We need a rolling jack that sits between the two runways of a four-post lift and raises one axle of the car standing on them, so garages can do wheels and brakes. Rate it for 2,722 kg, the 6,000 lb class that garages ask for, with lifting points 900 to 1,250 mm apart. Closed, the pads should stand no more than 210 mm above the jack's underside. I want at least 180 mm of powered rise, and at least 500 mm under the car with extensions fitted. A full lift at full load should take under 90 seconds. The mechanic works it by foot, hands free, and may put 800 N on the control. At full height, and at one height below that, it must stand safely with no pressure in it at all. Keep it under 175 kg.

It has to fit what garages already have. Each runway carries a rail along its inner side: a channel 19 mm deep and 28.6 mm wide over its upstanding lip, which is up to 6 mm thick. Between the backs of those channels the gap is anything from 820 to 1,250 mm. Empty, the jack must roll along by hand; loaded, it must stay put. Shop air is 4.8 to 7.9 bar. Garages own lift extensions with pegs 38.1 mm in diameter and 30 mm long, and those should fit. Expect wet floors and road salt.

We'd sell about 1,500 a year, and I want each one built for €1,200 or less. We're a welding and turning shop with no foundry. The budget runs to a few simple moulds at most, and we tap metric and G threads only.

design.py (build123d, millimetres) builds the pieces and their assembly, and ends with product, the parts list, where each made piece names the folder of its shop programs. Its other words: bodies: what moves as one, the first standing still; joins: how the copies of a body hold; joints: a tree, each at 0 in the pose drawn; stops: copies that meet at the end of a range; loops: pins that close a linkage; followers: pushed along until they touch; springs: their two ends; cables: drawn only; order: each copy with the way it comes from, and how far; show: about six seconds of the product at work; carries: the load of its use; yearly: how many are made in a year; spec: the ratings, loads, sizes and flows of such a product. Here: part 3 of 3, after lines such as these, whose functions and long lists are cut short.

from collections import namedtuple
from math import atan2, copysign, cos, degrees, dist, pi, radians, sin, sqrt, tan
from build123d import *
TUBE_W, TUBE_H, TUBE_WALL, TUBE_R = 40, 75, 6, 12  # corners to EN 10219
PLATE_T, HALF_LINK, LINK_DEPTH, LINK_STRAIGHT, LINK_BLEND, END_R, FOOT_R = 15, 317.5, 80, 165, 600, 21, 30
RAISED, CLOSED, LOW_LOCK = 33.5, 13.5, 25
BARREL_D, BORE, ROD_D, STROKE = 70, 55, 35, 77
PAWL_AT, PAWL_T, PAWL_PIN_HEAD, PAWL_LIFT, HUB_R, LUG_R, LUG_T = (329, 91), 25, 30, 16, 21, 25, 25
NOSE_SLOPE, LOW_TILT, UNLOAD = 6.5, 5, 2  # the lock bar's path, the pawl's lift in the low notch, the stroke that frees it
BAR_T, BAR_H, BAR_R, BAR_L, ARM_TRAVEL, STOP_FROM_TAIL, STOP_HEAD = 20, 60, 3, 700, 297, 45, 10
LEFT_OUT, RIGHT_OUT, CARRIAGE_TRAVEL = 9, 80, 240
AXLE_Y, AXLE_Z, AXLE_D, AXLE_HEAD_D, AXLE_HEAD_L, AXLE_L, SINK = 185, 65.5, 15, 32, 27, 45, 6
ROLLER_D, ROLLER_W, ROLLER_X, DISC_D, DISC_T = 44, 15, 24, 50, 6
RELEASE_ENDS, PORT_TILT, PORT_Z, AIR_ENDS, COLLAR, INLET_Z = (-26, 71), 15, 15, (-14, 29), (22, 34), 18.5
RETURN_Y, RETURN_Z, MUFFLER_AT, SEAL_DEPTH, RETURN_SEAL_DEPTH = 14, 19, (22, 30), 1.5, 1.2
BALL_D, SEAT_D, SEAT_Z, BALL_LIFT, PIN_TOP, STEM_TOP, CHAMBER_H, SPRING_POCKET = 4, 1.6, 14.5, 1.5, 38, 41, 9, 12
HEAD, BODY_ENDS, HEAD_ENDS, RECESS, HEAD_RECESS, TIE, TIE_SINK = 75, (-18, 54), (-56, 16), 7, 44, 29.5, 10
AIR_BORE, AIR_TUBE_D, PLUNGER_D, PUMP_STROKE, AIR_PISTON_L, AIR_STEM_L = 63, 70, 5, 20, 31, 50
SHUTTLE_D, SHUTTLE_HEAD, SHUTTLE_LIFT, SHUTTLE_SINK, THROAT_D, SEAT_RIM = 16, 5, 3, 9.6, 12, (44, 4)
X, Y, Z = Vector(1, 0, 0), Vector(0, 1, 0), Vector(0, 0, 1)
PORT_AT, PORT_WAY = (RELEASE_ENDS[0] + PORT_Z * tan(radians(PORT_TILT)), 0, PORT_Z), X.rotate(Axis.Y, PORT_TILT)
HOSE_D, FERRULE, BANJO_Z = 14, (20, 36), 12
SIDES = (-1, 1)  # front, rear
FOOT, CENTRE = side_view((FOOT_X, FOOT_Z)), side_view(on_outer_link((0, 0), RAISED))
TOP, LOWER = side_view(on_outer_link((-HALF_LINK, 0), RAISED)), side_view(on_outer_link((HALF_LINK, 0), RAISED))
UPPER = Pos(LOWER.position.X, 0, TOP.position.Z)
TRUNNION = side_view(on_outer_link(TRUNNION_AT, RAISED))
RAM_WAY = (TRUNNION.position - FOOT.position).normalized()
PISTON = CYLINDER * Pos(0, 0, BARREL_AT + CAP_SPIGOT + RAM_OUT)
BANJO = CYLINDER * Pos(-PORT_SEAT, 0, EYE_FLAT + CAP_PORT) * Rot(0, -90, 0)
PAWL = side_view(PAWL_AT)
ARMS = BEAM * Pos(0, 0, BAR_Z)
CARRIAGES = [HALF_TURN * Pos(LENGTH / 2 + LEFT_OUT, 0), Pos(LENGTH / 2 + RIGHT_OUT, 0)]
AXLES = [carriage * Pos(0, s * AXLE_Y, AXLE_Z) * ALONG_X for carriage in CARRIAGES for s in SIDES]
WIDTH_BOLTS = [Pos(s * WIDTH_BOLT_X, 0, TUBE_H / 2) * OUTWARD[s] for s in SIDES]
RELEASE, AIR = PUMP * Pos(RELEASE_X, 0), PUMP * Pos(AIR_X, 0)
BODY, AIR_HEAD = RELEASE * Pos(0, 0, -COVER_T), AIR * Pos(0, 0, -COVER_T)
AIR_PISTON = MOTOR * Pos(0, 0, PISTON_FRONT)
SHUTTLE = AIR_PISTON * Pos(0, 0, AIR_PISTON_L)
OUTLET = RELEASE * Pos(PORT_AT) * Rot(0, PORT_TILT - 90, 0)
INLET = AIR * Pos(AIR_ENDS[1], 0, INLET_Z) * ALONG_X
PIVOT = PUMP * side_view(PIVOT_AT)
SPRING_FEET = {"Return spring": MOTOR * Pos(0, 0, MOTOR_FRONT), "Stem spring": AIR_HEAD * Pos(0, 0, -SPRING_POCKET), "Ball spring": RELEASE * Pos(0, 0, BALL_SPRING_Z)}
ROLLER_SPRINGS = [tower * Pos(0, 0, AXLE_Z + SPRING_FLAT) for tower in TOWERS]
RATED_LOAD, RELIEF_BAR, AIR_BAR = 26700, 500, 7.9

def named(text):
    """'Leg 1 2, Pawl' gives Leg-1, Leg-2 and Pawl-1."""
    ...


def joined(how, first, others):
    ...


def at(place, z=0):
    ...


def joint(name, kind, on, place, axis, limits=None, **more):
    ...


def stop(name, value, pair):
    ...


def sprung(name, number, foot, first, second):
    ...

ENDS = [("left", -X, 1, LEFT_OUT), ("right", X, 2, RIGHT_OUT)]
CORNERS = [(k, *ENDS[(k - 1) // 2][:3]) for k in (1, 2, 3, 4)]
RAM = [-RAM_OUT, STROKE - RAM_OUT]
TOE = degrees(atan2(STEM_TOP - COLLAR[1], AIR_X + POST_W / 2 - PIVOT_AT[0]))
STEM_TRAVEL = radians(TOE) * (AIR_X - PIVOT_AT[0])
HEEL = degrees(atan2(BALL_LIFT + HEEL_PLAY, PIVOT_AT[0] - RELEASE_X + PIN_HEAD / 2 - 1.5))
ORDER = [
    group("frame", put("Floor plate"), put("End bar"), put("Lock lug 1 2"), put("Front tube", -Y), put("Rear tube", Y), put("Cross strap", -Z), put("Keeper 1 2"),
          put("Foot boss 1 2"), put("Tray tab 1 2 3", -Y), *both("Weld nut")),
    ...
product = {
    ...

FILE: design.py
    "bodies": {
        "base": named("Front tube"),
        "inner link": named("Inner plate 1 2, Centre sleeve, Main bush 1 2 3 4, Link bush 1 2"),
        "outer link": named("Outer plate 1 2, Centre shaft, Centre washer 1 2, Centre bolt 1 2, Lock bar, Link bush 3 4 5 6, Trunnion bush 1 2"),
        "lower slide": named("Lower shaft, Lower block 1 2"),
        "upper slide": named("Upper shaft, Upper block 1 2"),
        "beam": named("Beam, Guide web 1 2, Guide floor 1 2, Top lug, Top pin, Set screw 3"),
        "barrel": named("Barrel, Cap, Eye, Eye bush 1 2, Orifice, Gland, Wiper, Banjo"),
        "ram": named("Rod, Piston, Piston seal, Guide ring, Trunnion, Rod washer, Rod screw"),
        "lock": named("Pawl, Handle, Handle rib, Pawl pin, Pawl washer, Pawl bolt, Set screw 4"),
        "left arm": named("Arm head 1, Spacer, Arm bar 1 2, Stop screw 1 2, Socket 1, Tall adapter 1, Short adapter 1, Pad peg 1, Pad dish 1, Pad rubber 1, Pad screw 1 2"),
        "right arm": named("Arm head 2, Arm bar 3 4, Stop screw 3 4, Socket 2, Tall adapter 2, Short adapter 2, Pad peg 2, Pad dish 2, Pad rubber 2, Pad screw 3 4"),
        **{f"{end} carriage": named(f"End plate {n}, Rest bar {n}, " + ", ".join(f"{name} {2 * n - 1} {2 * n}" for name in ("Leg", "Tower", "Roller spring")))
           for end, _, n, _ in ENDS},
        **{f"{end} clamp": named(f"Width bolt {n}") for end, _, n, _ in ENDS},
        **{f"axle {k}": named(f"Axle {k}, Axle disc {k}, Disc screw {k}, Roller clip {k}, Tower bolt {k}") for k, *_ in CORNERS},
        **{f"roller {k}": named(f"Roller {k}, Roller bush {k}") for k, *_ in CORNERS},
        "treadle": named("Treadle"),
        "air valve": named("Air stem, Stem seal 1 2"),
        "release pin": named("Release pin, Pin seal"),
        "release ball": named("Release ball"),
        "air piston": named("Air piston, Air piston seal 1 2, Plunger, Shuttle seat"),
        "shuttle": named("Shuttle, Shuttle piston, Shuttle seal, Shuttle screw")},

    # Welds are MIG; the guide webs take their fillets on the side away from the arms; the arms' grooves are filled flush, and each fork is straightened. Beads are not drawn
    # The tracks of the slide blocks, the grooves of the legs and the guides of arms and axles are masked from the paint, and greased
    # Gland, piston, orifice and all screws in tapped metal take thread locker; plugs, valves and the air coupler take sealant
    "joins": [
        *joined("weld", "Front tube", "Floor plate, Cross strap, End bar, Keeper 1, Foot boss 1, Tray tab 1 2 3, Weld nut 1"),
        *joined("weld", "Rear tube", "Floor plate, Cross strap, End bar, Keeper 2, Foot boss 2, Weld nut 2"),
        *joined("weld", "End bar", "Floor plate, Lock lug 1 2"), *joined("weld", "Floor plate", "Lock lug 1 2"),
        *joined("weld", "End plate 1", "Leg 1 2, Tower 1 2, Rest bar 1"), *joined("weld", "End plate 2", "Leg 3 4, Tower 3 4, Rest bar 2"),
        *joined("weld", "Centre sleeve", "Inner plate 1 2"), *joined("weld", "Cap", "Eye, Barrel"), *joined("weld", "Pawl", "Handle, Handle rib"), *joined("weld", "Handle", "Handle rib"),
        *joined("weld", "Beam", "Top lug, Guide web 1 2, Guide floor 1 2"), *joined("weld", "Guide web 1", "Guide floor 1"), *joined("weld", "Guide web 2", "Guide floor 2"),
        *joined("weld", "Arm head 1", "Arm bar 1 2, Spacer"), *joined("weld", "Spacer", "Socket 1"), *joined("weld", "Arm head 2", "Arm bar 3 4, Socket 2"),
        *joined("weld", "Cover", "Filler neck"), *joined("glue", "Air cylinder", "Trip buffer"),
        *joined("press", "Inner plate 1", "Main bush 1 3, Link bush 1"), *joined("press", "Inner plate 2", "Main bush 2 4, Link bush 2"),
        *joined("press", "Outer plate 1", "Link bush 3 5, Trunnion bush 1"), *joined("press", "Outer plate 2", "Link bush 4 6, Trunnion bush 2"), *joined("press", "Eye", "Eye bush 1 2"),
        *joined("press", "Lock lug 1", "Lock bush 1"), *joined("press", "Lock lug 2", "Lock bush 2"),
        *joined("press", "Lower shaft", "Lower block 1 2"), *joined("press", "Upper shaft", "Upper block 1 2"), *joined("press", "Gland", "Wiper"), *joined("press", "Air piston", "Plunger, Shuttle seat"),
        *[[f"Roller-{k}", f"Roller bush-{k}", "press"] for k, *_ in CORNERS],
        *[[f"{a}-{n}", f"{b}-{n}", how] for n in (1, 2) for a, b, how in (("Tall adapter", "Socket", "rests"), ("Short adapter", "Tall adapter", "rests"),
                                                                         ("Pad peg", "Short adapter", "rests"), ("Pad peg", "Pad dish", "weld"))]],
    "joints": [  # the first six have no range of their own: the ram moves them through the loops
        joint("inner link", "hinge", "base", FOOT, -Y), joint("outer link", "hinge", "inner link", CENTRE, Y), joint("beam", "hinge", "outer link", TOP, -Y),
        joint("lower slide", "slide", "base", LOWER, X), joint("upper slide", "slide", "beam", UPPER, X), joint("barrel", "hinge", "base", FOOT, -Y),
        # Not friction holds the ram, but oil shut in by this seal, the outlet valve and the release ball, and the pawl at two heights
        joint("ram", "slide", "barrel", PISTON, RAM_WAY, RAM, after={"lock": PAWL_LIFT}, holds_by=named("Piston seal, Barrel")),
        # The hand lifts the pawl only for lowering: on the way up it rides on the lock bar and drops in by its weight
        joint("lock", "hinge", "base", PAWL, Y, [0, PAWL_LIFT], after={"ram": UNLOAD}, holds_by="hand"),
        *[joint(f"{end} arm", "slide", "beam", ARMS, out, [0, ARM_TRAVEL]) for end, out, *_ in ENDS],
        *[joint(f"{end} clamp", "screw", "base", WIDTH_BOLTS[n - 1], Y * SIDES[n - 1], [0, 14 * 360], pitch=1.75, comes_out=True) for end, _, n, _ in ENDS],
        *[joint(f"{end} carriage", "slide", "base", CARRIAGES[n - 1] * Pos(0, 0, TUBE_H / 2), out, [-drawn, CARRIAGE_TRAVEL - drawn], after={f"{end} clamp": 360},
                holds_by=named(f"Width bolt {n}, Leg {2 * n}")) for end, out, n, drawn in ENDS],
        *[joint(f"axle {k}", "slide", f"{end} carriage", AXLES[k - 1], Z, [0, SINK]) for k, end, *_ in CORNERS],
        *[joint(f"roller {k}", "hinge", f"axle {k}", AXLES[k - 1] * Pos(0, 0, ROLLER_X), X) for k, *_ in CORNERS],
        joint("treadle", "hinge", "base", PIVOT, Y, [-HEEL, TOE]),
        joint("air valve", "slide", "base", AIR, Z, [COLLAR[1] - STEM_TOP, 0]),
        joint("release pin", "slide", "base", RELEASE, Z, [-BALL_LIFT, 0]),
        joint("release ball", "slide", "base", RELEASE, Z, [-BALL_LIFT, 0]),
        # About 500 strokes of the air piston drive the ram right out
        joint("air piston", "slide", "base", AIR_PISTON, -X, [0, PUMP_STROKE]),
        joint("shuttle", "slide", "air piston", SHUTTLE, X, [0, SHUTTLE_LIFT], after={"air piston": PUMP_STROKE / 2})],
    "loops": [{"between": pair, "at": at(place), "axis": list(Y)} for pair, place in (
        (["outer link", "lower slide"], LOWER), (["inner link", "upper slide"], UPPER), (["outer link", "ram"], TRUNNION))],
    "stops": [
        stop("ram", RAM[0], "Piston, Cap"), stop("ram", RAM[1], "Piston, Gland"), stop("lock", 0, "Pawl, Lock bar"), stop("lock", PAWL_LIFT, "Pawl, End bar"),
        stop("left arm", 0, "Arm head 1, Guide web 1"), stop("left arm", ARM_TRAVEL, "Stop screw 1, Guide floor 1"),
        stop("right arm", 0, "Arm head 2, Guide web 1"), stop("right arm", ARM_TRAVEL, "Stop screw 3, Guide floor 1"),
        *[s for end, _, n, drawn in ENDS for s in (stop(f"{end} carriage", -drawn, f"End plate {n}, Front tube"),
                                                   stop(f"{end} carriage", CARRIAGE_TRAVEL - drawn, f"Leg {2 * n}, Width bolt {n}"))],
        *[s for k, _, _, n in CORNERS for s in (stop(f"axle {k}", 0, f"Tower bolt {k}, Tower {k}"), stop(f"axle {k}", SINK, f"Axle {k}, End plate {n}"))],
        stop("treadle", TOE, "Treadle, Air block"), stop("treadle", -HEEL, "Treadle, Release pin"), stop("release pin", -BALL_LIFT, "Release pin, Release block"),
        stop("air piston", 0, "Shuttle, Air head"), stop("air piston", PUMP_STROKE, "Air piston, Trip buffer"),
        stop("shuttle", 0, "Shuttle, Shuttle seat"), stop("shuttle", SHUTTLE_LIFT, "Shuttle piston, Shuttle seat")],
    "followers": [{"joint": name, "between": named(pair), "toward": 1} for name, pair in (
        ("air valve", "Air stem, Treadle"), ("release pin", "Release pin, Treadle"), ("release ball", "Release ball, Release pin"))],
    "springs": [
        *[sprung("Roller spring", k, ROLLER_SPRINGS[k - 1], f"axle {k}", f"{end} carriage") for k, end, *_ in CORNERS],
        *[sprung(name, 1, SPRING_FEET[name], *ends) for name, ends in (("Return spring", ("base", "air piston")),
                                                                      ("Stem spring", ("base", "air valve")), ("Ball spring", ("base", "release ball")))]],
    "cables": [{"d": HOSE_D, "finish": "black rubber", "through": [  # the 700 bar oil hose, crimped into its two ends
        ["base", at(OUTLET, 29 + FERRULE[1]), list(-PORT_WAY)], ["base", [-300, -264, 143], [-1, 0.1, -0.4]], ["base", [-366, -232, 106], [0, 1, -0.3]],
        ["base", [-330, -195, 104], [0.3, 1, 0]], ["barrel", at(BANJO * Pos(0, -18 - FERRULE[1], BANJO_Z)), list(Y)]]}],
    "order": ORDER,
    "show": [
        {"move": {"treadle": TOE, "ram": UNLOAD}, "seconds": 0.3}, {"move": {"lock": PAWL_LIFT, "treadle": -HEEL}, "seconds": 0.5}, {"move": {"ram": RAM[0]}, "seconds": 1.5},
        {"move": {"treadle": TOE, "left arm": 200, "right arm": 200}, "seconds": 0.8}, {"move": {"ram": UNLOAD, "air piston": PUMP_STROKE}, "seconds": 2},
        {"move": {"lock": 0, "treadle": 0, "air piston": 0}, "seconds": 0.4}, {"move": {"ram": 0, "left arm": 0, "right arm": 0}, "seconds": 0.8}],
    "carries": [{"on": named("Pad rubber 1 2"), "newtons": RATED_LOAD}],
    "spec": {
        "grams": 155000,  # without oil and packing
        "mates": [[block, "G1/4"] for block in named("Air block, Release block, Cap")],
        "loads": [{"in": "Barrel-1", "bar": RELIEF_BAR}, {"in": "Air cylinder-1", "bar": AIR_BAR}, {"joint": "treadle", "newtons": 800}, {"joint": "lock", "newtons": 200}],
        "work": [{"drive": "treadle", "by": "foot", "out": "air valve", "travel": STEM_TRAVEL},
                 {"drive": "ram", "by": "fluid", "out": "lower slide", "travel": 2 * HALF_LINK * (cos(radians(CLOSED)) - cos(radians(RAISED))),
                  "newtons": RATED_LOAD / tan(radians(RAISED)), "rated": RELIEF_BAR / 10 * pi * BORE**2 / 4}],  # the push at full height
        "flows": [
            {"of": "air", "bar": AIR_BAR, "in": at(INLET, -13), "out": at(BODY * Pos(MUFFLER_AT), -12), "bore": 1.5,
             "open": {"treadle": TOE, "air valve": -STEM_TRAVEL, "air piston": PUMP_STROKE / 2, "shuttle": SHUTTLE_LIFT}, "shut": {"treadle": 0}},
            {"of": "oil", "bar": RELIEF_BAR, "in": at(OUTLET, -12), "out": at(BODY * Pos(0, HEAD / 2 - 3, -12)), "open": {"treadle": -HEEL}, "shut": {"treadle": 0}}]},
}
